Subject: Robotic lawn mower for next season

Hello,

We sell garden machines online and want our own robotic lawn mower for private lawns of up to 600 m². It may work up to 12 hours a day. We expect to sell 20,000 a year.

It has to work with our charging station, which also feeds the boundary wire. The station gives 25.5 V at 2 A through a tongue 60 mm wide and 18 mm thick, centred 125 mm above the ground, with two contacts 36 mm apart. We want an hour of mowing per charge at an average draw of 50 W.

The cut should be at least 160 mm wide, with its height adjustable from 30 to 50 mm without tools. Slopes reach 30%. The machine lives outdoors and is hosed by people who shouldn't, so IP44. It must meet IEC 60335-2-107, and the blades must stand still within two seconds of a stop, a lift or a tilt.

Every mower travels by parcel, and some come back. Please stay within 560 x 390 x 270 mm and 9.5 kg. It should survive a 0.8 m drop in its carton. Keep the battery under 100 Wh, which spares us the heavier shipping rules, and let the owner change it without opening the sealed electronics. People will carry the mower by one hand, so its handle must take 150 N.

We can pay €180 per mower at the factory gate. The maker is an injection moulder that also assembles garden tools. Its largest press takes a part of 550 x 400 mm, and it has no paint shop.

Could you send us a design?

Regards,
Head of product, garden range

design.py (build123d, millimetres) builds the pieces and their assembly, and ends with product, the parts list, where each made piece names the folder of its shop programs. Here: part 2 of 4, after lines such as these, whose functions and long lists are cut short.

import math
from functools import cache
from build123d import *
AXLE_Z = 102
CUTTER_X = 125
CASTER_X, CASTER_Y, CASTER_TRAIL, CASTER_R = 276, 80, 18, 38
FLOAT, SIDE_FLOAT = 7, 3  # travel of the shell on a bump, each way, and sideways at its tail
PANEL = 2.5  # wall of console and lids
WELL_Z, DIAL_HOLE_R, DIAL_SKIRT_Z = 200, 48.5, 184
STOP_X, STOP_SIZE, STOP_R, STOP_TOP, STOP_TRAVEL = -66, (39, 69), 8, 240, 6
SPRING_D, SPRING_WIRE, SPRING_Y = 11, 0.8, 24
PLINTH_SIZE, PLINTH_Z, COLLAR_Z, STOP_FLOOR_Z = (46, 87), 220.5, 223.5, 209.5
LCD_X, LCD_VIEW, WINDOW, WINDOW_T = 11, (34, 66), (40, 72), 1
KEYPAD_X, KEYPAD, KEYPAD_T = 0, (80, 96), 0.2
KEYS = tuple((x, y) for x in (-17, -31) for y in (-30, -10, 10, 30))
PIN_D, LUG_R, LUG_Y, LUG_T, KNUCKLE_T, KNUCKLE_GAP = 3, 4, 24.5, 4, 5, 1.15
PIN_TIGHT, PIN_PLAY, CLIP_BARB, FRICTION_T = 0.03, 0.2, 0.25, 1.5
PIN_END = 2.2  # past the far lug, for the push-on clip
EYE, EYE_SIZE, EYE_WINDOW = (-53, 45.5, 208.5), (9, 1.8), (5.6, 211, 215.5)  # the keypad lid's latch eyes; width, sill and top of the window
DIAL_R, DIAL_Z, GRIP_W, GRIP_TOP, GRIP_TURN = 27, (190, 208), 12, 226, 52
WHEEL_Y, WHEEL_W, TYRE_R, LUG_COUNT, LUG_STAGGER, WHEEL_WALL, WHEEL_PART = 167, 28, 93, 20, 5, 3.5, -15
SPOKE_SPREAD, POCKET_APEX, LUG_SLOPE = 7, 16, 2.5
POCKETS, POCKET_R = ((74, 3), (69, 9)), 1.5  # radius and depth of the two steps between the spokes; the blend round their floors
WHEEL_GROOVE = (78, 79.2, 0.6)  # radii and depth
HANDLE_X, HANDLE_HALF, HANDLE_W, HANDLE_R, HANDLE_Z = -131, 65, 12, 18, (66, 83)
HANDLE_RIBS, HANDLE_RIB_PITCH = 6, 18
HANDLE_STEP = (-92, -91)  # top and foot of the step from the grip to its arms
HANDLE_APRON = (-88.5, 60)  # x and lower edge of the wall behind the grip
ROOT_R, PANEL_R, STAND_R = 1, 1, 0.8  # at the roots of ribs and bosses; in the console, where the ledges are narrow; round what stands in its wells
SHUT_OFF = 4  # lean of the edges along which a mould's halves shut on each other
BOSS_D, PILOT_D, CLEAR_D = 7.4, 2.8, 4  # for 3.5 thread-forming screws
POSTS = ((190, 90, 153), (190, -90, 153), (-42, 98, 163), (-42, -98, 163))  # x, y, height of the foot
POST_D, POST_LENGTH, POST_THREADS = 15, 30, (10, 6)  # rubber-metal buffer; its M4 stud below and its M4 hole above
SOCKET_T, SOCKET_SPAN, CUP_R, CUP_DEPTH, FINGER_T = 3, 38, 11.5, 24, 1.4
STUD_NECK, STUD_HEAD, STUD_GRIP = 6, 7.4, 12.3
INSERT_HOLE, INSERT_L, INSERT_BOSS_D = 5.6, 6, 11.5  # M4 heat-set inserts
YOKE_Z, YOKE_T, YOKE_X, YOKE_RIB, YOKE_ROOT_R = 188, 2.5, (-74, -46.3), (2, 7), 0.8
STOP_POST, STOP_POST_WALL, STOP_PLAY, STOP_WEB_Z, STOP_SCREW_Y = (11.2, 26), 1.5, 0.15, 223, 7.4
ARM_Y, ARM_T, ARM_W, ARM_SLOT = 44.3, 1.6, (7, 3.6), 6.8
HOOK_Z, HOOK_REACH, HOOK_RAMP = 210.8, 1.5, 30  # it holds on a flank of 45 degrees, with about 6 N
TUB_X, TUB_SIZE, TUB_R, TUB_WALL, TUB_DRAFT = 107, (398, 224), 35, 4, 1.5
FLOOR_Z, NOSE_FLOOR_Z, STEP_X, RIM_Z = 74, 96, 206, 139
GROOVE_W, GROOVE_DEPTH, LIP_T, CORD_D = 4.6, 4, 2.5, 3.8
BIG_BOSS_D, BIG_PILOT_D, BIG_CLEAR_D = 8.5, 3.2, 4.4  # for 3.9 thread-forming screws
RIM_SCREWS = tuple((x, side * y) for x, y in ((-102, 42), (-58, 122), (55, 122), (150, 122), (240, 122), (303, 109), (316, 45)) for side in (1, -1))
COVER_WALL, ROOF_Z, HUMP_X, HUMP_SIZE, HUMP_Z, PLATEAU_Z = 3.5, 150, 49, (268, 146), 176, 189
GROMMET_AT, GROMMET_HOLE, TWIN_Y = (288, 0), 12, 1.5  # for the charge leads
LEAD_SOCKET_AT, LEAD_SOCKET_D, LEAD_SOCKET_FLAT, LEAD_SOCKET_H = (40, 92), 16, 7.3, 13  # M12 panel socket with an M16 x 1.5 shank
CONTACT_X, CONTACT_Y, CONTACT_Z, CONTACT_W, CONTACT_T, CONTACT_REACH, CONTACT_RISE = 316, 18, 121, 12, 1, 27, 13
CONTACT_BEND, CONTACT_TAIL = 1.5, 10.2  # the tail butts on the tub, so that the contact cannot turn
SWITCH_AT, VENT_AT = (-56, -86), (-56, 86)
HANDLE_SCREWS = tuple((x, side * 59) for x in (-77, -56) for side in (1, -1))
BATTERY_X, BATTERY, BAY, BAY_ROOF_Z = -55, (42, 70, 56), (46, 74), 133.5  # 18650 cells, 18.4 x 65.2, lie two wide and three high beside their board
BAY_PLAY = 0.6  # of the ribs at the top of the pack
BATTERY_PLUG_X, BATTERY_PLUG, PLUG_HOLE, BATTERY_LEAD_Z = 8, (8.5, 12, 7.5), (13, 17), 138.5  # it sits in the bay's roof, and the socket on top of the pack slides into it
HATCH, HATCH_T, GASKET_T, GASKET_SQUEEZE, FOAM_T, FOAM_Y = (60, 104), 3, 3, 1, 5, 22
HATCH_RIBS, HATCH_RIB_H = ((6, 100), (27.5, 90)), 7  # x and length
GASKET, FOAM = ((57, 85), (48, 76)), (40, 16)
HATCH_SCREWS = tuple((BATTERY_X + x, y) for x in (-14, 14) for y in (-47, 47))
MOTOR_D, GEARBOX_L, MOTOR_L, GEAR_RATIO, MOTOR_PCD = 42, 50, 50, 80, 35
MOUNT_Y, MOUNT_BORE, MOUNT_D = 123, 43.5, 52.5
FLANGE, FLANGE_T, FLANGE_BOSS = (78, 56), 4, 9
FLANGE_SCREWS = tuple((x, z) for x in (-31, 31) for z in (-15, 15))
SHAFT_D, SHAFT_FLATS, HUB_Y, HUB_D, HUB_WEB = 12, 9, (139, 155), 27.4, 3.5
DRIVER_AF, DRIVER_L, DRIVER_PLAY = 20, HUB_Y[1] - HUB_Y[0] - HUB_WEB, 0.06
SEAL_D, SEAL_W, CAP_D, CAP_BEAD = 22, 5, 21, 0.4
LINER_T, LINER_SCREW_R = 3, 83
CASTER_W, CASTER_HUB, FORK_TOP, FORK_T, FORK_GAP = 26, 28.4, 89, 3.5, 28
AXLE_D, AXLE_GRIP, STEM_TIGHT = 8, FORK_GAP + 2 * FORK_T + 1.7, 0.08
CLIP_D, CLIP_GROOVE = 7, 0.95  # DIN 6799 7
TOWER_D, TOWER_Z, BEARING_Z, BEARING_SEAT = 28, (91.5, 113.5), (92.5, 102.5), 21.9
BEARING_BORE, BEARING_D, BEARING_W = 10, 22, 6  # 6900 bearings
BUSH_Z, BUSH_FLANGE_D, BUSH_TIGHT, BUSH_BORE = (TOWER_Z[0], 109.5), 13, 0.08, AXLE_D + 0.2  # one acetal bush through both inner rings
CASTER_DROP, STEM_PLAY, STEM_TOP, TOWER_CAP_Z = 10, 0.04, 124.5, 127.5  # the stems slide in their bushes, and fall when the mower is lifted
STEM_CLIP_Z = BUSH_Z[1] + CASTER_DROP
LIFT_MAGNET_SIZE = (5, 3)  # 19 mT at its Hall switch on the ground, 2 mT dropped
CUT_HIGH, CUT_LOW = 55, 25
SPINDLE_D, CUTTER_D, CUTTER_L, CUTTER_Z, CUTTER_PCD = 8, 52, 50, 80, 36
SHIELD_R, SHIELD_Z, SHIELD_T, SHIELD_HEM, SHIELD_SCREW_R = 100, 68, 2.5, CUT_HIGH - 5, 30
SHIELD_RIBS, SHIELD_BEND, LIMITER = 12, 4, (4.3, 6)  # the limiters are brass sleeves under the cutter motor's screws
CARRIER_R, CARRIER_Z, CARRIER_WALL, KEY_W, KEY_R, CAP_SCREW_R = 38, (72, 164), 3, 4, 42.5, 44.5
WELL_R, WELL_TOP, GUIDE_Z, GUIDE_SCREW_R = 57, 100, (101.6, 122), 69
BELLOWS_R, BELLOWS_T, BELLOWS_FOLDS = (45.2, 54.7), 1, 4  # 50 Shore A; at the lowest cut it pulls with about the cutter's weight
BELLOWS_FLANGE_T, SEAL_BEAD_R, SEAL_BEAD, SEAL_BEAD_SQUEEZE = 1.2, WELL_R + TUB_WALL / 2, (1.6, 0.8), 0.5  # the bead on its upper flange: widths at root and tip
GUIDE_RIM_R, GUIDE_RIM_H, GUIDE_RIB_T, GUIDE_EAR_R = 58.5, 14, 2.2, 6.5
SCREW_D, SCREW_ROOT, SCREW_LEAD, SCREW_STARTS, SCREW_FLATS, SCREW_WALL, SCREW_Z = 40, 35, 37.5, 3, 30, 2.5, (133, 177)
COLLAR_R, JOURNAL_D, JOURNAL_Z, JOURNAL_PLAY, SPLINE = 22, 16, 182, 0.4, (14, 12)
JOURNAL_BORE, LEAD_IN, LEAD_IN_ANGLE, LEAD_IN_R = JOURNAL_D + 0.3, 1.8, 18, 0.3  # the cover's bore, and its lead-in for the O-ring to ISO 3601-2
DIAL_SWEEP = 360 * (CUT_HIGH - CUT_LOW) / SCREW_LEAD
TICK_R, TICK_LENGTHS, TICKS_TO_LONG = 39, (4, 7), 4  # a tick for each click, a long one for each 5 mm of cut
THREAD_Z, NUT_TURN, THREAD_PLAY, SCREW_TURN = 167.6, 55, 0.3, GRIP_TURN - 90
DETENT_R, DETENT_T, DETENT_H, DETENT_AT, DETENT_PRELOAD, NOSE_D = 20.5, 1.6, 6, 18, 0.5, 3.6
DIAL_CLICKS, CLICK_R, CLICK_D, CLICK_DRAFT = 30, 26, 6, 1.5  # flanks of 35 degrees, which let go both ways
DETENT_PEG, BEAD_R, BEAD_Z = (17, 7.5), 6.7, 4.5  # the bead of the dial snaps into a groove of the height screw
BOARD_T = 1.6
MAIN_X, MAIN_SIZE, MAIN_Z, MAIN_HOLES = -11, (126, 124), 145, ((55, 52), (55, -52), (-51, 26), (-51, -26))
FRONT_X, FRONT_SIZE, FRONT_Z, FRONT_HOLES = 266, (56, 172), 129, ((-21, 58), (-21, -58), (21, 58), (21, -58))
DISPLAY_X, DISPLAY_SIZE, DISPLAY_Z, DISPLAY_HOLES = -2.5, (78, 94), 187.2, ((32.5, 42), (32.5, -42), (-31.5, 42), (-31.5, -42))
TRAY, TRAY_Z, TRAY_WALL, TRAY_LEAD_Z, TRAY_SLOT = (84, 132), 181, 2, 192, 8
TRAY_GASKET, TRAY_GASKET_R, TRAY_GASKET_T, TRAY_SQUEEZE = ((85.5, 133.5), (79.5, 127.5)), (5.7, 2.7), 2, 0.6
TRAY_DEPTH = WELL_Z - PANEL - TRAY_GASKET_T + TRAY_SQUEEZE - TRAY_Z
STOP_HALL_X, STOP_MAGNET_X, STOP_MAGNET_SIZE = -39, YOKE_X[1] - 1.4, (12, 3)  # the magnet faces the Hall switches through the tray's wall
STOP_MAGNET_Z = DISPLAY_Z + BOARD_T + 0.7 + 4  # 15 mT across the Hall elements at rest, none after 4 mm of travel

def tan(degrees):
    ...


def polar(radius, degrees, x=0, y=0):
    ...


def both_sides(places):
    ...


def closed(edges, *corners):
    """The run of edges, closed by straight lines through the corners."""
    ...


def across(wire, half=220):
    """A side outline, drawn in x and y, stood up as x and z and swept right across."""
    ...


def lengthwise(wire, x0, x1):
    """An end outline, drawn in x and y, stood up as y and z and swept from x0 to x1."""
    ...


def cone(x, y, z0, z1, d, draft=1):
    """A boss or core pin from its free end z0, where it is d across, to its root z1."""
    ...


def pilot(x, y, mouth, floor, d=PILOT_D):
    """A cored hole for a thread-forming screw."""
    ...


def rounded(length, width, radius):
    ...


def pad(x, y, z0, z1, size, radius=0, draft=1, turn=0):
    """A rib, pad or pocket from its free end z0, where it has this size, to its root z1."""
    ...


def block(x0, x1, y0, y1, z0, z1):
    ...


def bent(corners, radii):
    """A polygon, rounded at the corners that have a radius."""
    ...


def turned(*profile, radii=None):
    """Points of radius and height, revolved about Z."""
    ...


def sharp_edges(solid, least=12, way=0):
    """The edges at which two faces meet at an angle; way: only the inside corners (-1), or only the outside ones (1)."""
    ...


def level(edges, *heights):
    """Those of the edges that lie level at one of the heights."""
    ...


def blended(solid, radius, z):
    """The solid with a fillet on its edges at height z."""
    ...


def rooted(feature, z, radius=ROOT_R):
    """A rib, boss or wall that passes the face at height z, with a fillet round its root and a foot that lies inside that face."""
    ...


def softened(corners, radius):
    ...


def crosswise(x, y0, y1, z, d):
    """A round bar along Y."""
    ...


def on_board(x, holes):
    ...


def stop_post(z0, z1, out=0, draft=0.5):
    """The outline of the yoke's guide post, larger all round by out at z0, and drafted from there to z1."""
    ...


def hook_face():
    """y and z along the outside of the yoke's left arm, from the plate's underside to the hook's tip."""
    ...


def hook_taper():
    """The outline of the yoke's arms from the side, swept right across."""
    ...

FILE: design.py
def make_stop_yoke():
    """Pressed, its hooks spring out of the lid's eyes and in again under them; as it comes back they lift the lid by 5 mm."""
    (rear, front), (d, thick), x = YOKE_X, STOP_MAGNET_SIZE, EYE[0]
    (edge, foot), _, (tip_y, tip_z) = hook_face()
    top, root = tip_z + 0.3 + HOOK_REACH / tan(HOOK_RAMP), ARM_W[0] / 2
    arm = lengthwise(Wire.make_polygon([*hook_face(), (tip_y, tip_z + 0.3), (ARM_Y, top), (ARM_Y - ARM_T + 0.05, top), (edge - ARM_T, foot)]), rear, front) & hook_taper()
    r, middle, post_top = d / 2 + 0.02, STOP_MAGNET_X - thick / 2, STOP_TOP - PANEL - 0.3
    lip_y, lip_z = polar(r, 16, 0, STOP_MAGNET_Z)
    seat = closed([Edge.make_three_point_arc((-lip_y, lip_z), (0, STOP_MAGNET_Z - r), (lip_y, lip_z))], (r + 0.5, lip_z + 3), (-r - 0.5, lip_z + 3))
    with BuildPart() as yoke:
        with BuildSketch(Plane.XY.offset(foot)):
            half = [(front, edge), (x - root - 1, edge), (rear, STOP_POST[1] / 2 + 2.5)]
            Polygon(*half, *((u, -v) for u, v in half[::-1]), align=None)
        extrude(amount=YOKE_T)
        add([arm, arm.mirror(Plane.XZ), stop_post(post_top, YOKE_Z - 1), pad(front - YOKE_RIB[0] / 2 - 0.1, 0, YOKE_Z + YOKE_RIB[1], YOKE_Z - 1, (YOKE_RIB[0], 2 * edge - 1), 0, 0.6)])
        fillet([e for e in level(sharp_edges(yoke.solid(), way=-1), YOKE_Z) if abs((e @ 0.5).Y) < STOP_POST[1] and (e @ 0.5).X < front - 1], YOKE_ROOT_R)
        add(pad(middle, 0, lip_z + 2, YOKE_Z - 1, (thick + 2.6, d + 3), 0, 0.5))
        add([stop_post(STOP_WEB_Z + YOKE_T, post_top + 1, -STOP_POST_WALL - 0.15), stop_post(STOP_WEB_Z, foot - 1, -STOP_POST_WALL - 0.15)], mode=Mode.SUBTRACT)
        add([cone(STOP_X, side * STOP_SCREW_Y, STOP_WEB_Z - 1, STOP_WEB_Z + YOKE_T + 1, CLEAR_D, 0) for side in (1, -1)], mode=Mode.SUBTRACT)
        add(lengthwise(seat, rear, front) & pad(middle, 0, STOP_MAGNET_Z - r - 1, lip_z + 4, (thick + 0.05, 2 * d), 0, 0.5), mode=Mode.SUBTRACT)  # the magnet snaps down between two jaws
        add(pad(middle, 0, YOKE_Z + 1.5, lip_z + 3, (thick + 6, d - 5), 0, 2), mode=Mode.SUBTRACT)
    return yoke.part


def make_stop_spring():
    with BuildPart() as spring:
        with BuildSketch():
            Circle(SPRING_D / 2)
            Circle(SPRING_D / 2 - SPRING_WIRE, mode=Mode.SUBTRACT)
        extrude(amount=STOP_TOP - PANEL - STOP_FLOOR_Z)
    return spring.part


def make_window():
    with BuildPart() as window:
        with BuildSketch():
            RectangleRounded(*WINDOW, 2)
        extrude(amount=WINDOW_T)
    return window.part


def make_keypad():
    with BuildPart() as film:
        with BuildSketch():
            RectangleRounded(*KEYPAD, 3)
            with Locations((LCD_X - KEYPAD_X, 0)):
                RectangleRounded(*LCD_VIEW, 1, mode=Mode.SUBTRACT)
        extrude(amount=KEYPAD_T)
    return film.part


def tray_body(inset):
    return blended(pad(0, 0, inset, TRAY_DEPTH + inset, [s - 2 * inset for s in TRAY], 3 + TRAY_WALL - inset), 1.5 * TRAY_WALL - inset, inset)


def grommet_slot(y0, y1, grow=0, top=TRAY_DEPTH):
    """A U, open at the tray's rim, round the lead that passes an end wall."""
    r, z = TRAY_SLOT / 2 + grow, TRAY_LEAD_Z - TRAY_Z
    flare = r + (top - z) * tan(SHUT_OFF)
    return across(closed([Edge.make_three_point_arc((-r, z), (0, z - r), (r, z))], (flare, top), (-flare, top))) & block(-20, 20, y0, y1, 0, 30)


def make_display_tray():
    with BuildPart() as tray:
        add(tray_body(0))
        add(tray_body(TRAY_WALL), mode=Mode.SUBTRACT)
        add([cone(x, y, DISPLAY_Z - TRAY_Z, 1, 6.5) for x, y in DISPLAY_HOLES] + [cone(KEYS[0][0] - 7 - DISPLAY_X, side * 20, DISPLAY_Z - TRAY_Z, 1, 3) for side in (1, -1)])
        add([cone(x, y, -1, TRAY_DEPTH, 3.2, 0) for x, y in DISPLAY_HOLES], mode=Mode.SUBTRACT)
        add(grommet_slot(-TRAY[1], TRAY[1], 0, TRAY_DEPTH + 1) - block(-20, 20, -DISPLAY_SIZE[1] / 2, DISPLAY_SIZE[1] / 2, 0, 30), mode=Mode.SUBTRACT)
    return tray.part


def make_tray_gasket():
    with BuildPart() as gasket:
        with BuildSketch():
            RectangleRounded(*TRAY_GASKET[0], TRAY_GASKET_R[0])
            RectangleRounded(*TRAY_GASKET[1], TRAY_GASKET_R[1], mode=Mode.SUBTRACT)
        extrude(amount=TRAY_GASKET_T)
    return gasket.part


def hinge_pin_profile():
    r, length = (PIN_D + PIN_TIGHT) / 2, 2 * (LUG_Y + LUG_T) + PIN_END
    return [(0, -length), (r - 0.3, -length), (r, 0.5 - length), (r, 0), (2.8, 0), (2.8, 1.2), (2.4, 1.9), (1.7, 2.4), (0, 2.4)]


def make_hinge_pin():
    with BuildPart() as pin:
        add(turned(*hinge_pin_profile()))
        with BuildSketch(Plane.XY.offset(2.4)):
            Polygon(*cross_recess(), align=None)
        extrude(amount=-1.5, mode=Mode.SUBTRACT)
    return pin.part


def cross_recess(arm=1.4, half=0.4):
    return [p for a, b in ((1, 0), (0, 1), (-1, 0), (0, -1)) for p in ((a * arm + b * half, b * arm - a * half), (a * arm - b * half, b * arm + a * half), ((a - b) * half, (a + b) * half))]


RAIN_PIN = ((0, -10), (0.8, -10), (1, -9.6), (1, 0), (1.8, 0), (1.8, 0.8), (1.4, 1.5), (0.8, 1.9), (0, 2))


def make_rain_pin():
    with BuildPart() as pin:
        add(turned(*RAIN_PIN))
    return pin.part


def spline(top, foot, play=0):
    """The stub with two flats by which the height screw takes the dial."""
    return cone(0, 0, top, foot, SPLINE[0] + play, 0.7) & pad(0, 0, top + 1, foot - 1, (SPLINE[1] + play, 20), 0, 0.7)


def bead(z, play=0):
    """The dial's snap bead, or with play the groove for it; z is the dial's hem."""
    r, z, half = BEAD_R - play, z + BEAD_Z, 0.3 + play
    return turned((r, z - half), (r + 1, z - half - 1.5), (r + 1, z + half + 0.8), (r, z + half))


def make_dial():
    high, grip = DIAL_Z[1] - DIAL_Z[0], GRIP_TOP - DIAL_Z[0]
    body = lambda t: cone(0, 0, high - t, -t, 2 * (DIAL_R - t) - 0.6) + pad(0, 0, grip - t, high - 4, (2 * (DIAL_R - t) - 4, GRIP_W - 2 * t), 4 - t, 1.5)
    with BuildPart() as dial:
        add(body(0))
        fillet(dial.edges().group_by(Axis.Z)[-1], 1.2)
        click = Pos(CLICK_R, 0) * Rot(0, -CLICK_DRAFT, 0) * cone(0, 0, -4, high, CLICK_D, 0)
        clicks = [Rot(0, 0, k * 360 / DIAL_CLICKS) * click & block(-40, 40, -40, 40, 0.5, high - 1) for k in range(DIAL_CLICKS)]
        hub = cone(0, 0, 2.5, grip, SPLINE[0] + 4) - (Rot(0, 0, 90) * spline(12, 2, 0.1) - bead(0)) - cone(0, 0, grip, 11, 10.2)
        add(body(PANEL) - [hub, *clicks], mode=Mode.SUBTRACT)
        add(pad(DIAL_R - 8, 0, grip - 0.5, grip + 1, (18, 1.2), 0, 5), mode=Mode.SUBTRACT)  # the pointer
    return dial.part


def post_stud_profile(shank=2):
    neck, head = STUD_NECK / 2, STUD_HEAD / 2
    barb = STUD_GRIP + head - neck
    return [(0, -5), (shank, -5), (shank, 0), (neck, 0), (neck, STUD_GRIP), (head, barb), (head, barb + 1), (2.4, barb + 3.5), (0, barb + 3.5)]


def make_post_stud():
    with BuildPart() as stud:
        add(turned(*post_stud_profile()))
        with BuildSketch(stud.faces().sort_by(Axis.Z)[-1]):
            RegularPolygon(1.25, 6, major_radius=False)
        extrude(amount=-2.5, mode=Mode.SUBTRACT)
    return stud.part


def make_post_socket():
    """The cup finds the rubber post, and its ribs cushion the last 3 mm of a bump; four fingers take the stud with 15 N and keep it to 80 N."""
    hole, lip, seat = STUD_HEAD / 2 + 0.2, STUD_NECK / 2 + 0.05, STUD_GRIP - 0.05
    outside = CUP_R + 2.2
    rib = across(Wire.make_polygon([(POST_D / 2 + 0.2, 0), (CUP_R + 0.5, 0), (CUP_R + 0.5, 0.5 - CUP_DEPTH), (CUP_R - 0.1, 0.5 - CUP_DEPTH)])) & pad(CUP_R, 0, -CUP_DEPTH, 0, (12, 1.6), 0, 0.5)
    with BuildPart() as socket:
        with BuildSketch():
            Circle(outside)
            SlotCenterToCenter(SOCKET_SPAN, 11)
            Circle(hole, mode=Mode.SUBTRACT)
            with GridLocations(SOCKET_SPAN, 0, 2, 1):
                Circle(CLEAR_D / 2, mode=Mode.SUBTRACT)
        extrude(amount=SOCKET_T)
        add(turned((CUP_R - 0.2, 0), (outside, 0), (outside - 0.3, -CUP_DEPTH), (CUP_R + 0.8, -CUP_DEPTH), (CUP_R + 0.1, 0.8 - CUP_DEPTH)))
        fillet(max(level(sharp_edges(socket.solid(), way=-1), 0), key=lambda edge: edge.length), ROOT_R)
        add([Rot(0, 0, 45 * k) * rib for k in range(8)])
        collet = turned((hole, SOCKET_T), (hole + FINGER_T, SOCKET_T), (lip + FINGER_T, seat + 0.7), (lip + 0.7, seat + 0.7), (lip, seat))
        add(collet - [pad(0, 0, SOCKET_T, seat + 2, (20, 1.2), 0, 1, turn) for turn in (45, 135)])
    return socket.part


def tub_band(z0, z1, out, draft=1):
    """The tub's plan, larger all round by out at its free end z0."""
    return pad(TUB_X, 0, z0, z1, [s + 2 * out for s in TUB_SIZE], TUB_R + out, draft)


def tub_body(inset, top):
    slope = tan(TUB_DRAFT)
    outline = lambda z, more=0: Pos(TUB_X, 0, z) * rounded(*(s - 2 * (d := inset + more + (RIM_Z - z) * slope) for s in TUB_SIZE), TUB_R - d)
    foot, head = (STEP_X - 2.5 - inset, FLOOR_Z + inset), (STEP_X - inset, NOSE_FLOOR_Z + inset)
    under = bent([(-120, 60), (-120, foot[1]), foot, head, (400, head[1]), (400, 60)], {foot: 2 * TUB_WALL - inset, head: TUB_WALL / 2 + inset})
    body = (Solid.make_loft([outline(FLOOR_Z - 2), outline(top)], ruled=True) - across(under)).solid()
    return body.fillet(1.5 * TUB_WALL - inset, sharp_edges(body).filter_by_position(Axis.Z, 0, top - 1))


def sideways(side):
    """From a motor's own frame, with Z outward along its shaft and Y up or down, to the tub's."""
    return Pos(0, side * MOUNT_Y, AXLE_Z) * Rot(-90 * side, 0, 0)


def guide_screws():
    return [polar(GUIDE_SCREW_R, a, CUTTER_X) for a in (45, 135, 225, 315)]


def make_tub():
    inner, nose = FLOOR_Z + TUB_WALL, NOSE_FLOOR_Z + TUB_WALL
    groove_z, casters = RIM_Z - GROOVE_DEPTH, both_sides([(CASTER_X, CASTER_Y)])
    towers, roof_bosses = on_board(MAIN_X, MAIN_HOLES[:2]), on_board(MAIN_X, MAIN_HOLES[2:])
    rib_x, rib_y = (s / 2 + 2 + BAY_PLAY + BATTERY[2] * tan(0.5) for s in BATTERY[:2])
    bay_ribs = [pad(BATTERY_X + x, y, FLOOR_Z + 3, BAY_ROOF_Z + 1, size, 0, 0.5) for side in (1, -1) for x, y, size in ((side * rib_x, 22, (4, 1.6)), (side * rib_x, -22, (4, 1.6)), (0, side * rib_y, (1.6, 4)))]
    seat, (low, high) = BEARING_SEAT / 2, TOWER_Z
    tower_bore = turned((0, low - 0.1), (seat + 0.6, low - 0.1), (seat, low + 0.5), (seat, BEARING_Z[0] + BEARING_W), (9.8, BEARING_Z[0] + BEARING_W), (9.7, BEARING_Z[1]), (seat, BEARING_Z[1]), (seat, high - 0.5), (seat + 0.6, high + 0.1), (0, high + 0.1))
    with BuildPart() as tub:
        add(tub_body(0, RIM_Z))
        # rim with its seal groove, screw bosses and the two motor mounts
        add(tub_band(groove_z - 3, RIM_Z, GROOVE_W + LIP_T))
        fillet(tub.faces().filter_by(Plane.XY).sort_by(Axis.Z)[-2].inner_wires().edges(), TUB_WALL / 2)
        add([cone(x, y, RIM_Z - 16, RIM_Z, BIG_BOSS_D) for x, y in RIM_SCREWS])
        add([cone(x, y, CONTACT_Z, RIM_Z, BIG_BOSS_D) for x, y in both_sides([(CONTACT_X, CONTACT_Y)])])
        add([sideways(side) * part for side in (1, -1) for part in (cone(0, 0, 0, -18, MOUNT_D - 0.4), *(cone(x, z, 0, -14, BIG_BOSS_D) for x, z in FLANGE_SCREWS))])
        # ribs across and along the floor, and up the side walls
        ribs = [rooted(pad(x, 0, inner + 9, inner - 1, (2.4, 216)), inner) for x in (30, CUTTER_X)] + [rooted(pad(116, y, inner + 9, inner - 1, (176, 2.4)), inner) for y in (-88, 88)]
        ribs += [pad(x, side * 104.5, groove_z - 6, inner - 1, (2.2, 9), 0, 0.6) for x in (75, 175) for side in (1, -1)]
        ribs += [rooted(rib, nose) for _, y in casters for rib in (pad(CASTER_X, math.copysign(97, y), nose + 12, nose - 1, (2.4, 24)), pad(257, y, nose + 12, nose - 1, (94, 2.4)))]
        walls = [  # cutter well, battery bay and caster towers
            rooted(cone(CUTTER_X, 0, WELL_TOP, inner - 1, 2 * (WELL_R + TUB_WALL + 0.5)), inner, TUB_WALL / 2),
            rooted(pad(BATTERY_X, 0, BAY_ROOF_Z + 3, inner - 1, [s + 5 for s in BAY], 6), inner, TUB_WALL / 2),
            *(rooted(cone(x, y, TOWER_Z[1], nose - 1, TOWER_D, 0.6), nose, TUB_WALL / 2) for x, y in casters),
        ]
        add(tub_body(TUB_WALL, RIM_Z + 1) - ribs - walls, mode=Mode.SUBTRACT)
        add(tub_band(groove_z, RIM_Z + 1, GROOVE_W) - tub_band(RIM_Z + 2, groove_z - 1, -0.1), mode=Mode.SUBTRACT)
        # the towers' feet, board posts and blind bosses
        add([
            *(rooted(cone(x, y, TOWER_Z[0], NOSE_FLOOR_Z + 1, TOWER_D), NOSE_FLOOR_Z) for x, y in casters),
            *(rooted(cone(x, y, GUIDE_Z[0], inner - 1, BIG_BOSS_D, 0.6), inner) for x, y in guide_screws()),
            *(rooted(cone(x, y, MAIN_Z - 13, inner - 1, 11), inner) + cone(x, y, MAIN_Z, MAIN_Z - 14, BOSS_D) for x, y in towers),
            *(cone(x, y, MAIN_Z, BAY_ROOF_Z + 2, BOSS_D) for x, y in roof_bosses),
            *(rooted(cone(x, y, FRONT_Z, nose - 1, BOSS_D, 0.6), nose) for x, y in on_board(FRONT_X, FRONT_HOLES)),
            *(cone(x, y, FLOOR_Z + 17, inner - 1, BIG_BOSS_D) for x, y in HANDLE_SCREWS),
            *(cone(x, y, FLOOR_Z + 13, inner - 1, BOSS_D) for x, y in HATCH_SCREWS),
        ])
        add([
            rooted(cone(CUTTER_X, 0, WELL_TOP + 1, FLOOR_Z - 1, 2 * WELL_R), FLOOR_Z, 1.5 * TUB_WALL),
            blended(pad(BATTERY_X, 0, BAY_ROOF_Z, FLOOR_Z - 1, [s - 1 for s in BAY], 3), 1.5, BAY_ROOF_Z) - bay_ribs + pad(BATTERY_X + BATTERY_PLUG_X, 0, BAY_ROOF_Z - 1, BAY_ROOF_Z + 5, PLUG_HOLE, 1, 0),
            *(Pos(x, y) * tower_bore for x, y in casters),
            *(cone(x, y, MAIN_Z - 16, FLOOR_Z - 1, 5.5) for x, y in towers),
            *(pilot(x, y, MAIN_Z + 1, MAIN_Z - depth) for places, depth in ((towers, 12.5), (roof_bosses, 9)) for x, y in places),
            *(pilot(x, y, FRONT_Z + 1, nose) for x, y in on_board(FRONT_X, FRONT_HOLES)),
            *(pilot(x, y, GUIDE_Z[0] + 1, inner, BIG_PILOT_D) for x, y in guide_screws()),
            *(pilot(x, y, RIM_Z + 1, RIM_Z - 14, BIG_PILOT_D) for x, y in RIM_SCREWS),
            *(pilot(x, y, CONTACT_Z - 1, RIM_Z - 2.5) for x, y in both_sides([(CONTACT_X, CONTACT_Y)])),
            *(pilot(x, y, FLOOR_Z - 1, FLOOR_Z + 14.5, BIG_PILOT_D) for x, y in HANDLE_SCREWS),
            *(pilot(x, y, FLOOR_Z - 1, FLOOR_Z + 10.5) for x, y in HATCH_SCREWS),
            *(sideways(side) * part for side in (1, -1) for part in (cone(0, 0, -17, 1, MOUNT_BORE - 0.4, 0.8), *(pilot(x, z, 1, -13, BIG_PILOT_D) for x, z in FLANGE_SCREWS))),
            pad(*SWITCH_AT, FLOOR_Z - 1, FLOOR_Z + 2, (19, 12.7), 0, 0) + pad(*SWITCH_AT, FLOOR_Z + 2, inner + 1, (25, 18), 2, 3),
            cone(*VENT_AT, FLOOR_Z - 1, FLOOR_Z + 2, 12, 0) + cone(*VENT_AT, FLOOR_Z + 2, inner + 1, 18, 3),
        ], mode=Mode.SUBTRACT)
    return tub.part


def make_rim_seal():
    """An endless cord of eight-sided section, which lies flat in its groove."""
    corner = CORD_D / 2 * (1 - tan(22.5))
    levels = ((-CORD_D / 2, corner), (corner - CORD_D / 2, 0), (CORD_D / 2 - corner, 0), (CORD_D / 2, corner))
    outline = lambda z, out: Pos(0, 0, z) * rounded(*(s + GROOVE_W + 2 * out for s in TUB_SIZE), TUB_R + GROOVE_W / 2 + out)
    with BuildPart() as seal:
        add(Solid.make_loft([outline(z, CORD_D / 2 - less) for z, less in levels], ruled=True))
        add(Solid.make_loft([outline(z, less - CORD_D / 2) for z, less in levels], ruled=True), mode=Mode.SUBTRACT)
    return seal.part


def cover_body(inset):
    plateau = 2 * (DIAL_HOLE_R - FLOAT - (PLATEAU_Z - DIAL_SKIRT_Z - inset) * tan(1) - inset)
    pedestals = [cone(x, y, z - inset, ROOF_Z - 6, 26 - 2 * inset, 3) for x, y, z in POSTS]
    tops, feet = 1.5 * COVER_WALL - inset, COVER_WALL / 2 + inset
    roof = blended(tub_band(ROOF_Z - inset, RIM_Z - inset, -1 - inset, 4), tops, ROOF_Z - inset)
    hump = blended(pad(HUMP_X, 0, HUMP_Z - inset, ROOF_Z - 6, [s - 2 * inset for s in HUMP_SIZE], 14 - inset, 2), tops, HUMP_Z - inset)
    dais = blended(cone(CUTTER_X, 0, PLATEAU_Z - inset, HUMP_Z - 6, plateau), COVER_WALL / 2, PLATEAU_Z - inset)  # the scale runs close to its edge
    body = (roof + [hump, dais]).solid()
    return body.fillet(feet, sharp_edges(body).filter_by_position(Axis.Z, RIM_Z + 1, PLATEAU_Z)) + pedestals


def journal_bore():
    """The bore for the height screw; the cover comes down over the greased O-ring, which a lead-in with rounded edges squeezes."""
    r, low, high = JOURNAL_BORE / 2, JOURNAL_Z - 1, PLATEAU_Z + 1
    mouth, throat = (r + LEAD_IN * tan(LEAD_IN_ANGLE), JOURNAL_Z), (r, JOURNAL_Z + LEAD_IN)
    return turned((0, low), (r + 2, low), (r + 2, JOURNAL_Z), mouth, throat, (r, high), (0, high), radii={mouth: LEAD_IN_R, throat: 5 * LEAD_IN_R})


def lead_socket_shank(z0, z1, play=0):
    return cone(0, 0, z0, z1, LEAD_SOCKET_D + 2 * play, 0) & block(-20, LEAD_SOCKET_FLAT + play, -20, 20, z0, z1)


def height_ticks():
    """The scale round the dial, from the highest cut to the lowest."""
    pitch = 360 / DIAL_CLICKS
    lengths = [TICK_LENGTHS[k % TICKS_TO_LONG == 0] for k in range(round(DIAL_SWEEP / pitch) + 1)]
    return [Pos(CUTTER_X, 0) * Rot(0, 0, GRIP_TURN + k * pitch) * pad(TICK_R - length / 2, 0, PLATEAU_Z - 0.4, PLATEAU_Z + 1, (length, 1), 0, 5) for k, length in enumerate(lengths)]

def make_cover():
    flange_z = RIM_Z + COVER_WALL
    with BuildPart() as cover:
        add(cover_body(0))
        add(tub_band(flange_z, RIM_Z, GROOVE_W + LIP_T))
        fillet(cover.faces().filter_by(Plane.XY).sort_by(Axis.Z)[1].inner_wires().edges(), COVER_WALL / 2)
        add([cone(x, y, flange_z, RIM_Z, 10) for x, y in RIM_SCREWS])
        add(tub_band(RIM_Z - 1.1, RIM_Z + 1, GROOVE_W / 2 + 0.9, 3) - tub_band(RIM_Z + 2, RIM_Z - 2, GROOVE_W / 2 - 1.1, 3))  # the tongue that presses the seal
        ribs = [pad(x, 0, ROOF_Z - 7, ROOF_Z, (2.2, 230)) for x in (215, 235)] + [pad(x, 0, HUMP_Z - 6, HUMP_Z, (2.2, 150)) for x in (-48, 64)]
        bosses = [cone(x, y, z - POST_THREADS[0] - 3.5, z, INSERT_BOSS_D) for x, y, z in POSTS] + [cone(CUTTER_X, 0, JOURNAL_Z, PLATEAU_Z, JOURNAL_D + 6.5), cone(CUTTER_X + DETENT_AT, 0, PLATEAU_Z - 9, PLATEAU_Z, 6)]
        add(cover_body(COVER_WALL) - ribs - bosses, mode=Mode.SUBTRACT)
        add([
            Pos(CUTTER_X, 0) * journal_bore(),
            pilot(CUTTER_X + DETENT_AT, 0, PLATEAU_Z + 1, PLATEAU_Z - 7.6, 2.4),
            cone(CUTTER_X + DETENT_PEG[0], DETENT_PEG[1], PLATEAU_Z - 2.3, PLATEAU_Z + 1, 3, 0),
            *(cone(x, y, z + 1, z - INSERT_L, INSERT_HOLE, 0) + cone(x, y, z - POST_THREADS[0] - 1, z, 4.6, 0.5) for x, y, z in POSTS),
            *(cone(x, y, RIM_Z - 0.1, flange_z + 1, BIG_CLEAR_D, 0) for x, y in RIM_SCREWS),
            cone(*GROMMET_AT, ROOF_Z - 4, ROOF_Z + 1, GROMMET_HOLE, 0),
            Pos(*LEAD_SOCKET_AT) * lead_socket_shank(ROOF_Z - 4, ROOF_Z + 1, 0.1),
            *height_ticks(),
        ], mode=Mode.SUBTRACT)
    return cover.part


def make_handle():
    low, high = HANDLE_Z
    end = HANDLE_SCREWS[-1][0] + 8
    loop = lambda z0, z1, out: pad(HANDLE_X + 100, 0, z0, z1, (200 + 2 * out, 2 * (HANDLE_HALF + out)), HANDLE_R + out)
    with BuildPart() as handle:
        add(loop(low, high, -0.3) - loop(high + 1, low - 1, -HANDLE_W - 0.3))
        add(across(Wire.make_polygon([(end, low - 1), (end + 0.3, FLOOR_Z), (HANDLE_STEP[1], FLOOR_Z), (HANDLE_STEP[0], high), (HANDLE_STEP[0], high + 1), (100, high + 1), (100, low - 1)])), mode=Mode.SUBTRACT)
        channel = blended((loop(low + 3, high + 1, -3) - loop(high + 2, low, -HANDLE_W + 2.5)).solid(), ROOT_R, low + 3)
        ribs = [pad(HANDLE_X + HANDLE_W / 2, (k - (HANDLE_RIBS - 1) / 2) * HANDLE_RIB_PITCH, high - 2, low, (HANDLE_W, 1.8), 0, 0.6) for k in range(HANDLE_RIBS)]
        add(channel - ribs - [pad(x + 2 * (x > end - 9), y, high + 3, low, (11.5 + 4 * (x > end - 9), 20)) for x, y in HANDLE_SCREWS], mode=Mode.SUBTRACT)
        add(pad(HANDLE_APRON[0], 0, HANDLE_APRON[1], FLOOR_Z, (2.6, 2 * (HANDLE_HALF - HANDLE_W) + 2)))
        add([cone(x, y, FLOOR_Z - 3, low - 1, 7.8) + cone(x, y, low, high, BIG_CLEAR_D, 0) for x, y in HANDLE_SCREWS], mode=Mode.SUBTRACT)
    return handle.part


def make_battery_cover():
    gap = GASKET_T - GASKET_SQUEEZE
    with BuildPart() as hatch:
        add(pad(0, 0, -gap - HATCH_T, -gap, HATCH, 7, 2))
        add([cone(x - BATTERY_X, y, 0, -gap - 1, 7.4, 2) for x, y in HATCH_SCREWS] + [pad(0, y, 0, -gap - 1, (GASKET[1][0] - 3, 2), 0, 2) for y in (-28, -10, 10, 28)])
        add(pad(0, 0, -0.2, -gap - 1, [s - 0.3 for s in GASKET[1]], 3.85, 2) - pad(0, 0, -gap - 2, 1, [s - 4 for s in GASKET[1]], 2, 2))  # the lip that locates the gasket
        add([pad(side * x, 0, -gap - HATCH_T - HATCH_RIB_H, -gap - 1, (2, length), 0.8) for x, length in HATCH_RIBS for side in (1, -1)])  # from screws to screws
        add([cone(x - BATTERY_X, y, -6, 1, CLEAR_D, 0) for x, y in HATCH_SCREWS], mode=Mode.SUBTRACT)
    return hatch.part


def make_battery_gasket():
    with BuildPart() as gasket:
        with BuildSketch():
            RectangleRounded(*GASKET[0], 8)
            RectangleRounded(*GASKET[1], 4, mode=Mode.SUBTRACT)
        extrude(amount=GASKET_T)
    return gasket.part


def make_battery_pad():
    with BuildPart() as foam:
        with BuildSketch():
            RectangleRounded(*FOAM, 2)
        extrude(amount=FOAM_T)
    return foam.part


def make_charge_contact():
    with BuildPart() as contact:
        with BuildSketch(Plane.XZ) as side:
            t, r = CONTACT_T, CONTACT_REACH
            Polygon((-CONTACT_TAIL, -t), (r, -t), (r, CONTACT_RISE), (r - t, CONTACT_RISE), (r - t, 0), (-CONTACT_TAIL, 0), align=None)
            for corner, radius in (((r, -t), CONTACT_BEND + t), ((r - t, 0), CONTACT_BEND)):
                fillet(side.vertices().sort_by_distance(corner)[0], radius)
        extrude(amount=CONTACT_W / 2, both=True)
        Cylinder(CLEAR_D / 2, 4, mode=Mode.SUBTRACT)
    return contact.part


def bare_board(size, holes, hole_d):
    with BuildPart() as board:
        with BuildSketch():
            RectangleRounded(*size, 3)
            with Locations(*holes):
                Circle(hole_d / 2, mode=Mode.SUBTRACT)
        extrude(amount=BOARD_T)
    return board.part


def make_main_board():
    return bare_board(MAIN_SIZE, MAIN_HOLES, 3.7)


def make_front_board():
    return bare_board(FRONT_SIZE, FRONT_HOLES, 3.7)


def make_display_board():
    return bare_board(DISPLAY_SIZE, DISPLAY_HOLES, 3.2)


# ---------------------------------------------------------------- wheels and casters
def sector(z, apex, nose, radius):
    """Outline of a pocket between two spoke pairs, about +X."""
    half = math.radians(60 - SPOKE_SPREAD)
    along = lambda s, side: (apex + s * math.cos(half), side * s * math.sin(half), z)
    near, far = nose / math.tan(half), math.sqrt(radius ** 2 - (apex * math.sin(half)) ** 2) - apex * math.cos(half)
    tip = (apex + nose / math.sin(half) - nose, 0, z)
    return Wire([Edge.make_line(along(near, -1), along(far, -1)), Edge.make_three_point_arc(along(far, -1), (radius, 0, z), along(far, 1)), Edge.make_line(along(far, 1), along(near, 1)), Edge.make_three_point_arc(along(near, 1), tip, along(near, -1))])


def wheel_body(t):
    with BuildPart() as body:
        with BuildSketch(Plane.XZ):
            with BuildLine():
                Polyline((TYRE_R - t - 0.3, -7), (TYRE_R - t + 0.3 * (not t) - 0.2, WHEEL_PART), (TYRE_R - t + (0.3 if t else -0.3), -WHEEL_W - t), (0, -WHEEL_W - t), (0, 3 - t), (14, 3 - t), (78, -t), (TYRE_R - 7.3, -t))
                RadiusArc((TYRE_R - 7.3, -t), (TYRE_R - t - 0.3, -7), 7 - t)
            make_face()
        revolve(axis=Axis.Z)
        (wide, step), (narrow, depth) = POCKETS
        apex = POCKET_APEX - t * 1.25
        pocket = Solid.make_loft([sector(-step - t, apex + 1.5, 14 + t, wide + t - 0.5), sector(5, apex - 0.5, 4 + t, wide + t + 1)], ruled=True)
        pocket += blended(Solid.make_loft([sector(-depth - t, apex + 4, 32 + t, narrow + t - 1.5), sector(-t, apex + 2, 13 + t, narrow + t + 0.5)], ruled=True), POCKET_R + t / 2, -depth - t)
        slot = Solid.make_loft([Wire.make_polygon([(25 - g, -5.2 - g, z), (narrow - 1 + g, -7.6 - g, z), (narrow - 1 + g, 7.6 + g, z), (25 - g, 5.2 + g, z)]) for z, g in ((-8 - t, t), (5, t + 1.6))], ruled=True)
        slot = blended(slot, POCKET_R + t / 2, -8 - t) + pad(wide - 7, 0, -step - t, 5, (12 + 1.6 * t, 15.6 + 2 * t), 0, 7)
        add([Rot(0, 0, 120 * k + 60) * pocket for k in range(3)] + [Rot(0, 0, 120 * k) * slot for k in range(3)], mode=Mode.SUBTRACT)
    return body.part


def liner_screws():
    return [polar(LINER_SCREW_R, 120 * k) for k in range(3)]


def make_drive_wheel():
    back, seat = (y - WHEEL_Y for y in HUB_Y)
    lug = lambda z, lean, slope=0: Wire.make_polygon([(TYRE_R - 2, -3.4 + lean, z), (AXLE_Z - lean, -1.9 + lean, z - slope), (AXLE_Z - lean, 1.9 - lean, z - slope), (TYRE_R - 2, 3.4 - lean, z)])
    rows = [Solid.make_loft([lug(WHEEL_PART, 0.02), lug(z, 0.25, slope)], ruled=True) for z, slope in ((-4.5, LUG_SLOPE), (0.5 - WHEEL_W, 0))]
    inside = [Rot(0, 0, 30) * cone(0, 0, back - 1, 5, HUB_D)]  # hub and ribs
    inside += [Rot(0, 0, 60 * k + 30) * pad(49, 0, back + 5.5, 0, (83, 2.2), 0, 0.6) for k in range(6)]
    inside += [cone(x, y, LINER_T - WHEEL_W, 0, BOSS_D - 0.4, 0.6) - pilot(x, y, -WHEEL_W, -1) for x, y in liner_screws()]
    with BuildPart() as wheel:
        add(wheel_body(0))
        add(wheel_body(WHEEL_WALL) - inside, mode=Mode.SUBTRACT)
        add([Rot(0, 0, (k + 0.5) * 360 / LUG_COUNT + j * LUG_STAGGER) * row for j, row in enumerate(rows) for k in range(LUG_COUNT)])
        add(turned((0, seat), (CAP_D / 2 - 0.4, seat), (CAP_D / 2 - 0.2, -4), (CAP_D / 2, -4), (CAP_D / 2, 1), (12.5, 3.1), (0, 3.1)), mode=Mode.SUBTRACT)
        near, far, depth = WHEEL_GROOVE
        add([turned((near + 0.1, -depth), (far - 0.1, -depth), (far + 0.1, depth), (near - 0.1, depth)), cone(0, 0, back, seat + 1, 8.4, 0)], mode=Mode.SUBTRACT)
        add(Solid.extrude(Pos(0, 0, back) * Face(driver_outline(0.04)), (0, 0, DRIVER_L)), mode=Mode.SUBTRACT)
    return wheel.part


def driver_bore(z0, z1):
    half = (SHAFT_FLATS + DRIVER_PLAY) / 2
    return cone(0, 0, z0, z1, SHAFT_D + DRIVER_PLAY, 0) & block(-9, 9, -half, half, z0, z1)


def driver_outline(less=0):
    return softened([polar((DRIVER_AF - 2 * less) / math.sqrt(3), 60 * k) for k in range(6)], 1.2 - less)


def make_wheel_driver():
    """Takes the torque from the shaft's flats, and spreads it over a hexagon in the wheel."""
    lead_in = 0.5
    with BuildPart() as driver:
        add(Solid.extrude(Pos(0, 0, lead_in) * Face(driver_outline()), (0, 0, DRIVER_L - 2 * lead_in)))
        for end, shoulder in ((0, lead_in), (DRIVER_L, DRIVER_L - lead_in)):
            add(Solid.make_loft([Pos(0, 0, shoulder) * driver_outline(0.2), Pos(0, 0, end) * driver_outline(0.2 + lead_in)], ruled=True))
        add(driver_bore(0, DRIVER_L), mode=Mode.SUBTRACT)
    return driver.part


def make_wheel_liner():
    """Shuts the wheel's inner side."""
    r, hole = TYRE_R - WHEEL_WALL - 0.3, HUB_D / 2 + 0.8
    with BuildPart() as liner:
        add(turned((hole, 0), (r, 0), (r - 0.2, LINER_T + 2), (r - 2.2, LINER_T + 2), (r - 2.4, LINER_T), (hole, LINER_T)))
        add([cone(x, y, -1, LINER_T + 1, CLEAR_D, 0) for x, y in liner_screws()], mode=Mode.SUBTRACT)
    return liner.part


def make_hub_cap():
    r = CAP_D / 2 + 0.04
    with BuildPart() as cap:
        add(turned((0, 0.6), (r - 1.7, 0.6), (r - 1.6, -4), (r - 0.4, -4), (r, -3.4), (r, -2), (CAP_D / 2 + CAP_BEAD, -1), (r, -0.5), (r, 1), (r - 1, 2.6), (0, 2.6)))  # the bead is squeezed in the hub
        with BuildSketch(Plane.XY.offset(2.6)):
            RegularPolygon(7.5, 6)
        extrude(amount=0.9, taper=45)
    return cap.part


def motor_screws():
    return [polar(MOTOR_PCD / 2, a) for a in (45, 135, 225, 315)]


def make_motor_flange(reamed=True):
    with BuildPart() as flange:
        add(pad(0, 0, FLANGE_T, 0, FLANGE, 13, 3))
        add(cone(0, 0, FLANGE_BOSS, FLANGE_T - 1, SEAL_D + 4, 3))
        fillet([e for e in flange.edges().filter_by(GeomType.CIRCLE).filter_by_position(Axis.Z, FLANGE_T, FLANGE_T) if e.is_closed], 0.5)
        add(turned((22.6, -0.1), (25.4, -0.1), (25.3, 1.5), (22.7, 1.5)), mode=Mode.SUBTRACT)  # groove of the O-ring 46 x 2
        add([cone(x, y, -1, FLANGE_T + 1, 4.3, 2.5) for x, y in [*motor_screws(), *FLANGE_SCREWS]], mode=Mode.SUBTRACT)
        add(cone(0, 0, -1, FLANGE_BOSS + 1, SEAL_D, 0) if reamed else cone(0, 0, -1, FLANGE_BOSS + 1, SEAL_D - 1.6, 3), mode=Mode.SUBTRACT)
    return flange.part


def make_caster_wheel():
    half, hub = CASTER_W / 2, CASTER_HUB / 2
    with BuildPart() as wheel:
        with BuildSketch(Plane.XZ):
            with BuildLine():
                Polyline((CASTER_R - 2.2, half), (CASTER_R - 4.2, half), (CASTER_R - 4.4, 1.6), (7.6, 1.6), (7.3, hub), (4.25, hub), (4.1, 0), (CASTER_R, 0))
                ThreePointArc((CASTER_R, 0), (CASTER_R - 0.6, half / 2), (CASTER_R - 2.2, half))
            make_face()
        revolve(axis=Axis.Z)
        add([Rot(0, 0, 60 * k) * pad(20.6, 0, half - 3, 0, (27.5, 2)) for k in range(6)])
        mirror(about=Plane.XY)
    return wheel.part


def fork_gap():
    return pad(-8, 0, -FORK_T, CASTER_R - FORK_TOP - 11, (80, FORK_GAP), 0, 0.6)


def make_caster_fork(drilled=True):  # its origin is on the stem, at the top
    axle_z = CASTER_R - FORK_TOP
    width = FORK_GAP + 2 * FORK_T + 2.4
    with BuildPart() as fork:
        with BuildSketch(Plane.XZ):
            with Locations((-CASTER_TRAIL, axle_z)):
                Circle(8.5)
            Polygon((-CASTER_TRAIL - 10.5, 0), (-CASTER_TRAIL - 8.5, axle_z), polar(8.5, -22, -CASTER_TRAIL, axle_z), (12, -10), (12.3, 0), align=None)
        extrude(amount=width / 2, both=True)
        add(pad(-8, 0, axle_z - 10, 0, (70, width - 1.3), 0, 0.6), mode=Mode.INTERSECT)
        add(fork_gap() - [cone(0, 0, -12, 0, 15), pad(0, 0, -9, 0, (2.4, 40))], mode=Mode.SUBTRACT)
        add([cone(0, 0, -13, 1, AXLE_D, 0), crosswise(-CASTER_TRAIL, -25, 25, axle_z, AXLE_D + 0.1)] if drilled else cone(0, 0, -13, 1, AXLE_D - 0.8), mode=Mode.SUBTRACT)
    return fork.part


def stem_profile(grooved=True):
    knurl, r, collar = (AXLE_D + STEM_TIGHT) / 2, (AXLE_D - STEM_PLAY) / 2, SHAFT_D / 2
    seat, clip, top = (z - FORK_TOP for z in (BUSH_Z[0], STEM_CLIP_Z, STEM_TOP))
    pocket, depth = LIFT_MAGNET_SIZE[0] / 2 + 0.05, LIFT_MAGNET_SIZE[1]
    groove = [(r, clip), (CLIP_D / 2, clip), (CLIP_D / 2, clip + CLIP_GROOVE), (r, clip + CLIP_GROOVE)] * grooved
    return [(0, -12), (knurl - 0.5, -12), (knurl, -11), (knurl, 0), (collar - 0.3, 0), (collar, 0.3), (collar, seat - 0.5), (collar - 0.4, seat), (r, seat), *groove,
            (r, top - 0.5), (r - 0.5, top), (pocket, top), (pocket, top - depth), (0, top - depth)]


def make_caster_stem():
    with BuildPart() as stem:
        add(turned(*stem_profile()))
    return stem.part


def bush_bore():
    """The bore widens toward the flange, so that it leaves its core pin."""
    length, lead_in = BUSH_Z[1] - BUSH_Z[0], 0.3
    mouth = BUSH_BORE / 2 + length * tan(0.5)
    return turned((0, -1), (mouth + lead_in, -1), (mouth + lead_in, 0), (mouth, lead_in), (BUSH_BORE / 2, length), (0, length))


def make_stem_bush():
    """Turns with the inner rings and guides the stem over its whole length, dry; the play lets the room under the tower cap breathe."""
    r, length, flange, lead_in = (BEARING_BORE + BUSH_TIGHT) / 2, BUSH_Z[1] - BUSH_Z[0], BEARING_Z[0] - BUSH_Z[0], 0.3
    with BuildPart() as bush:
        add(turned((0, 0), (BUSH_FLANGE_D / 2, 0), (BUSH_FLANGE_D / 2, flange), (r, flange), (r, length - 2 * lead_in), (r - lead_in, length), (0, length)))
        add(bush_bore(), mode=Mode.SUBTRACT)
    return bush.part


def make_tower_cap():
    """Shuts the tub off from a caster's stem, which rises and falls under it."""
    foot, rim, top, r = BEARING_Z[1] + BEARING_W, TOWER_Z[1], TOWER_CAP_Z, BEARING_SEAT / 2 + 0.05
    with BuildPart() as cap:
        add(turned((9.5, foot), (r - 0.4, foot), (r, foot + 0.8), (r, rim), (r + 1.5, rim), (r + 1.5, rim + 1.5), (9.8, rim + 1.5), (9.4, top - 1), (8.4, top), (0, top),
                   (0, top - 1.5), (7.8, top - 1.5), (8.2, rim), (9.3, rim - 1)))
    return cap.part


def axle_profile(grooved=True):
    r, grip = AXLE_D / 2, AXLE_GRIP
    groove = [(r, -grip - CLIP_GROOVE), (CLIP_D / 2, -grip - CLIP_GROOVE), (CLIP_D / 2, -grip), (r, -grip)] * grooved
    return [(0, -grip - 3), (r - 0.5, -grip - 3), (r, -grip - 2.5), *groove, (r, 0), (6, 0), (6, 1.8), (5.3, 2.5), (0, 2.5)]


def make_caster_axle():
    with BuildPart() as axle:
        add(turned(*axle_profile()))
    return axle.part


# ---------------------------------------------------------------- cutter and height mechanism; about the cutter's axis
def three(radius, start=0):
    return [polar(radius, start + 120 * k) for k in range(3)]


def cutter_screws():
    return [polar(CUTTER_PCD / 2, a) for a in (45, 135, 225, 315)]


def carrier_body(inset):
    low, high = CARRIER_Z
    return cone(0, 0, low + inset, high + inset, 2 * (CARRIER_R - inset), 0.5)


def lead_notch():
    """In the carrier's rim, for the motor's lead."""
    return pad(-CARRIER_R, 0, CARRIER_Z[1] - 11, CARRIER_Z[1] + 1, (12, 9), 0, SHUT_OFF)


def make_carrier():
    low, high = CARRIER_Z
    stroke = CUT_HIGH - CUT_LOW
    with BuildPart() as carrier:
        add(carrier_body(0))
        add([Rot(0, 0, 120 * k) * pad(KEY_R - 3, 0, GUIDE_Z[0] + 1, high, (6, KEY_W), 0, 0.5) for k in range(3)])  # keys
        add([cone(x, y, GUIDE_Z[1] + stroke, high, BOSS_D) for x, y in three(CAP_SCREW_R)])  # their undersides end the travel
        inside = [cone(0, 0, CUTTER_Z, low, SEAL_D + 5), *(cone(x, y, CUTTER_Z, low, 10.5) for x, y in cutter_screws()), *(cone(x, y, low + 12, low, 7) for x, y in three(SHIELD_SCREW_R))]
        add(blended(carrier_body(CARRIER_WALL), CARRIER_WALL / 2, low + CARRIER_WALL) - inside, mode=Mode.SUBTRACT)  # the outer edge stays square, to clamp the bellows
        add([
            cone(0, 0, low + 1.5, CUTTER_Z + 1, SEAL_D, 0) + [cone(0, 0, low - 1, low + 2, 12, 0), cone(0, 0, low + 1.5 + SEAL_W, CUTTER_Z + 1, SEAL_D + 0.25)],
            lead_notch(),
            *(cone(x, y, low - 1, CUTTER_Z + 1, LIMITER[1] - 0.05, 0) for x, y in cutter_screws()),
            *(pilot(x, y, low - 1, low + 10) for x, y in three(SHIELD_SCREW_R)),
            *(pilot(x, y, high + 1, high - 10.6) for x, y in three(CAP_SCREW_R)),
        ], mode=Mode.SUBTRACT)
    return carrier.part


def make_guide():
    """Its rim keeps the flange flat on the bellows' bead from screw to screw."""
    low, high = GUIDE_Z
    bore = 2 * (CARRIER_R + (low + CUT_HIGH - CUT_LOW - CARRIER_Z[0]) * tan(0.5)) + 0.3
    ears = [(x - CUTTER_X, y) for x, y in guide_screws()]
    rim = cone(0, 0, low + GUIDE_RIM_H, low + 2, 2 * GUIDE_RIM_R, 0.6) - cone(0, 0, low + 2, low + GUIDE_RIM_H, 2 * (GUIDE_RIM_R - GUIDE_RIB_T), 0.6)
    with BuildPart() as guide:
        add([cone(0, 0, low + 3, low, 2 * (WELL_R + 8)), pad(0, 0, low + 3, low, [2 * (s + GUIDE_EAR_R) for s in ears[0]], GUIDE_EAR_R)])
        add([cone(0, 0, high, low + 1, bore + 6), *(Rot(0, 0, 120 * k) * pad(KEY_R - 1, 0, high, low + 1, (10, KEY_W + 6.5), 2) for k in range(3))])
        fillet(sharp_edges(guide.part).filter_by_position(Axis.Z, low + 4, high - 1), 2)
        fillet(guide.faces().filter_by(Plane.XY).sort_by(Axis.Z)[1].inner_wires().edges(), 1.5)
        add(rooted(rim, low + 3) & cone(0, 0, low, high, 2 * (GUIDE_RIM_R + 3), 0))
        add([Rot(0, 0, 120 * k + 60) * rooted(pad(48.5, 0, low + 10, low + 2, (17, GUIDE_RIB_T)), low + 3) for k in range(3)])
        add([cone(0, 0, low - 1, high + 1, bore, 0.7), *(Rot(0, 0, 120 * k) * pad(KEY_R - 3, 0, low - 1, high + 1, (7, KEY_W + 0.75), 0, 0.5) for k in range(3))], mode=Mode.SUBTRACT)
        add([cone(x, y, low - 1, low + 4, BIG_CLEAR_D, 0) for x, y in ears], mode=Mode.SUBTRACT)
    return guide.part


def bellows_line():
    """Radius and height along the middle of the bellows' folds, from the bottom up."""
    low, high = SHIELD_Z + SHIELD_T + 2.2, WELL_TOP - 2
    steps = 2 * BELLOWS_FOLDS + 1
    return [(BELLOWS_R[k % 2], low + (high - low) * k / steps) for k in range(steps + 1)]


def make_bellows():
    foot, line = SHIELD_Z + SHIELD_T, bellows_line()
    t = BELLOWS_T / 2 * math.dist(*line[:2]) / (line[1][1] - line[0][1])  # half the wall, along the radius
    outer, inner = [(r + t, z) for r, z in line], [(r - t, z) for r, z in line]
    face, crest, (root, tip) = WELL_TOP + BELLOWS_FLANGE_T, GUIDE_Z[0] + SEAL_BEAD_SQUEEZE, (w / 2 for w in SEAL_BEAD)
    seal_bead = [(SEAL_BEAD_R + root, face), (SEAL_BEAD_R + tip, crest), (SEAL_BEAD_R - tip, crest), (SEAL_BEAD_R - root, face)]
    with BuildPart() as bellows:
        add(turned((34, foot), (outer[0][0], foot), *outer, (outer[-1][0], WELL_TOP), (WELL_R + 5, WELL_TOP), (WELL_R + 5, face), *seal_bead, (inner[-1][0], face), *inner[::-1], (inner[0][0], foot + 1.8), (34, foot + 1.8)))
    return bellows.part


def make_shield():
    top = SHIELD_Z + SHIELD_T
    inner, outer = ((SHIELD_R - 10, SHIELD_Z), (SHIELD_R - 4.3, SHIELD_Z - 4.5)), ((SHIELD_R - 2, SHIELD_Z - 3), (SHIELD_R - 9, top))
    radii = {**dict.fromkeys(inner, SHIELD_BEND), **dict.fromkeys(outer, SHIELD_BEND + SHIELD_T)}
    with BuildPart() as shield:
        add(turned((24, SHIELD_Z), *inner, (SHIELD_R - 2.5, SHIELD_HEM), (SHIELD_R, SHIELD_HEM), (SHIELD_R - 0.05, SHIELD_HEM + 2.5), *outer, (33.5, top), (33.3, CARRIER_Z[0]), (24, CARRIER_Z[0]), radii=radii))
        ribs = [pad(71.5, 0, top + 2, top - 1, (39, 2), 0, 2), pad(41.5, 0, SHIELD_Z - 4.5, SHIELD_Z + 1, (33, 2), 0, 2)]  # above, and below inside the blades' bosses
        add([Rot(0, 0, (k + 0.5) * 360 / SHIELD_RIBS) * rib for rib in ribs for k in range(SHIELD_RIBS)])
        add([cone(x, y, SHIELD_Z - 1, top + 3, CLEAR_D, 0) for x, y in three(SHIELD_SCREW_R)], mode=Mode.SUBTRACT)
    return shield.part


def helical(section, z, turn=360):
    """A section of radius and height, wound right-handed from +X at height z."""
    path = Edge.make_helix(SCREW_LEAD, SCREW_LEAD * turn / 360, SCREW_D / 2, center=(0, 0, z))
    return Solid.sweep(Face(Wire.make_polygon([(r, 0, z + h) for r, h in section])), Wire([path]), is_frenet=True)


def thread_groove(play=0):
    """Section of the height screw's groove, with flanks at 30 degrees."""
    root, out = SCREW_ROOT / 2 + play, SCREW_D / 2 + 1
    half = lambda r: 1.8 - play + (r - SCREW_ROOT / 2) * tan(30)
    return [(root, -half(root)), (out, -half(out)), (out, half(out)), (root, half(root))]


def starts(thread):
    return [Rot(0, 0, k * 360 / SCREW_STARTS) * thread for k in range(SCREW_STARTS)]


def screw_hollow(grow=0):
    """What the slide cores out of the height screw, from its tip."""
    tip, collar = SCREW_Z
    wall = SCREW_WALL - grow + 0.3
    body = cone(0, 0, collar + grow, tip - 30, SCREW_ROOT - 2 * wall, 0.6) & pad(0, 0, collar + grow + 1, tip - 31, (SCREW_D + 9, SCREW_FLATS - 2 * wall - 0.4), 0, 0.6)
    return blended(body.solid(), SCREW_WALL / 2 + grow, collar + grow) + [cone(0, 0, JOURNAL_Z - 3 + grow, collar - 1, JOURNAL_D + 2 * grow), cone(0, 0, DIAL_Z[0] + 9.5 + grow, collar - 1, 8.6 + 2 * grow, 0.6)]


def make_height_screw():
    tip, collar = SCREW_Z
    clip, top, shoulder = PLATEAU_Z, DIAL_Z[0] + 12, JOURNAL_Z - JOURNAL_PLAY
    r, flat = JOURNAL_D / 2, SCREW_FLATS / 2
    with BuildPart() as screw:
        add(cone(0, 0, tip, collar, SCREW_D, 0))
        for k in (-2, -1, 0):
            add(starts(helical(thread_groove(), THREAD_Z + k * SCREW_LEAD)), mode=Mode.SUBTRACT)
        with BuildSketch(Plane.XY.offset(tip)):  # flats along the mould's parting
            Polygon(*((u * 25, v * (flat - 25 * tan(1) * abs(u))) for u, v in ((1, 1), (0, 1), (-1, 1), (-1, -1), (0, -1), (1, -1))), align=None)
        extrude(amount=collar - tip, mode=Mode.INTERSECT)
        add(turned((0, collar - 0.4), (flat - 1, collar - 0.4), (SCREW_D / 2 + 0.3, collar), (COLLAR_R, collar + 0.1), (COLLAR_R, collar + 2), (r + 3, collar + 2.4), (r + 2.6, shoulder - 0.1), (r + 0.6, shoulder), (r, shoulder), (r, JOURNAL_Z + 2), (6.5, JOURNAL_Z + 2), (6.5, JOURNAL_Z + 4.8), (r, JOURNAL_Z + 4.8),
                   (r, clip), (6, clip), (6, clip + 1.4), (r, clip + 1.4), (r, clip + 2.6), (r - 0.5, clip + 3.2), (0, clip + 3.2)))  # grooves for the O-ring 13 x 2 and DIN 6799 12
        add(spline(top, clip + 3) - bead(DIAL_Z[0], 0.1))
        add(screw_hollow(), mode=Mode.SUBTRACT)
    return screw.part


def make_height_nut():
    low = CARRIER_Z[1]
    with BuildPart() as nut:
        add([cone(0, 0, low + 3, low, 2 * CARRIER_R + 2), *(cone(x, y, low + 3, low, 11) for x, y in three(CAP_SCREW_R - 0.5))])
        add([cone(0, 0, SCREW_Z[1], low + 1, SCREW_D + 5.6), *(Rot(0, 0, 120 * k + 60) * pad(29, 0, low + 7, low + 1, (15, 2)) for k in range(3))])
        add(cone(0, 0, low - 1, SCREW_Z[1] + 1, SCREW_D + 2 * THREAD_PLAY - 0.2, 0.7), mode=Mode.SUBTRACT)
        add(starts(Rot(0, 0, SCREW_TURN) * helical(thread_groove(THREAD_PLAY), THREAD_Z, NUT_TURN)))  # a short lug for each start, so that it draws straight from its mould
        add([cone(x, y, low - 1, low + 4, CLEAR_D, 0) for x, y in three(CAP_SCREW_R)], mode=Mode.SUBTRACT)
    return nut.part


def detent_nose():
    """Radius and angle of the detent's nose, further out by its preload than the dial's clicks let it sit."""
    pitch, r = 360 / DIAL_CLICKS, CLICK_R - (PLATEAU_Z + DETENT_H - DIAL_Z[0]) * tan(CLICK_DRAFT)
    half = math.radians(pitch / 2)
    return r * math.cos(half) - math.sqrt(((CLICK_D + NOSE_D) / 2) ** 2 - (r * math.sin(half)) ** 2) + DETENT_PRELOAD, GRIP_TURN - 9.5 * pitch
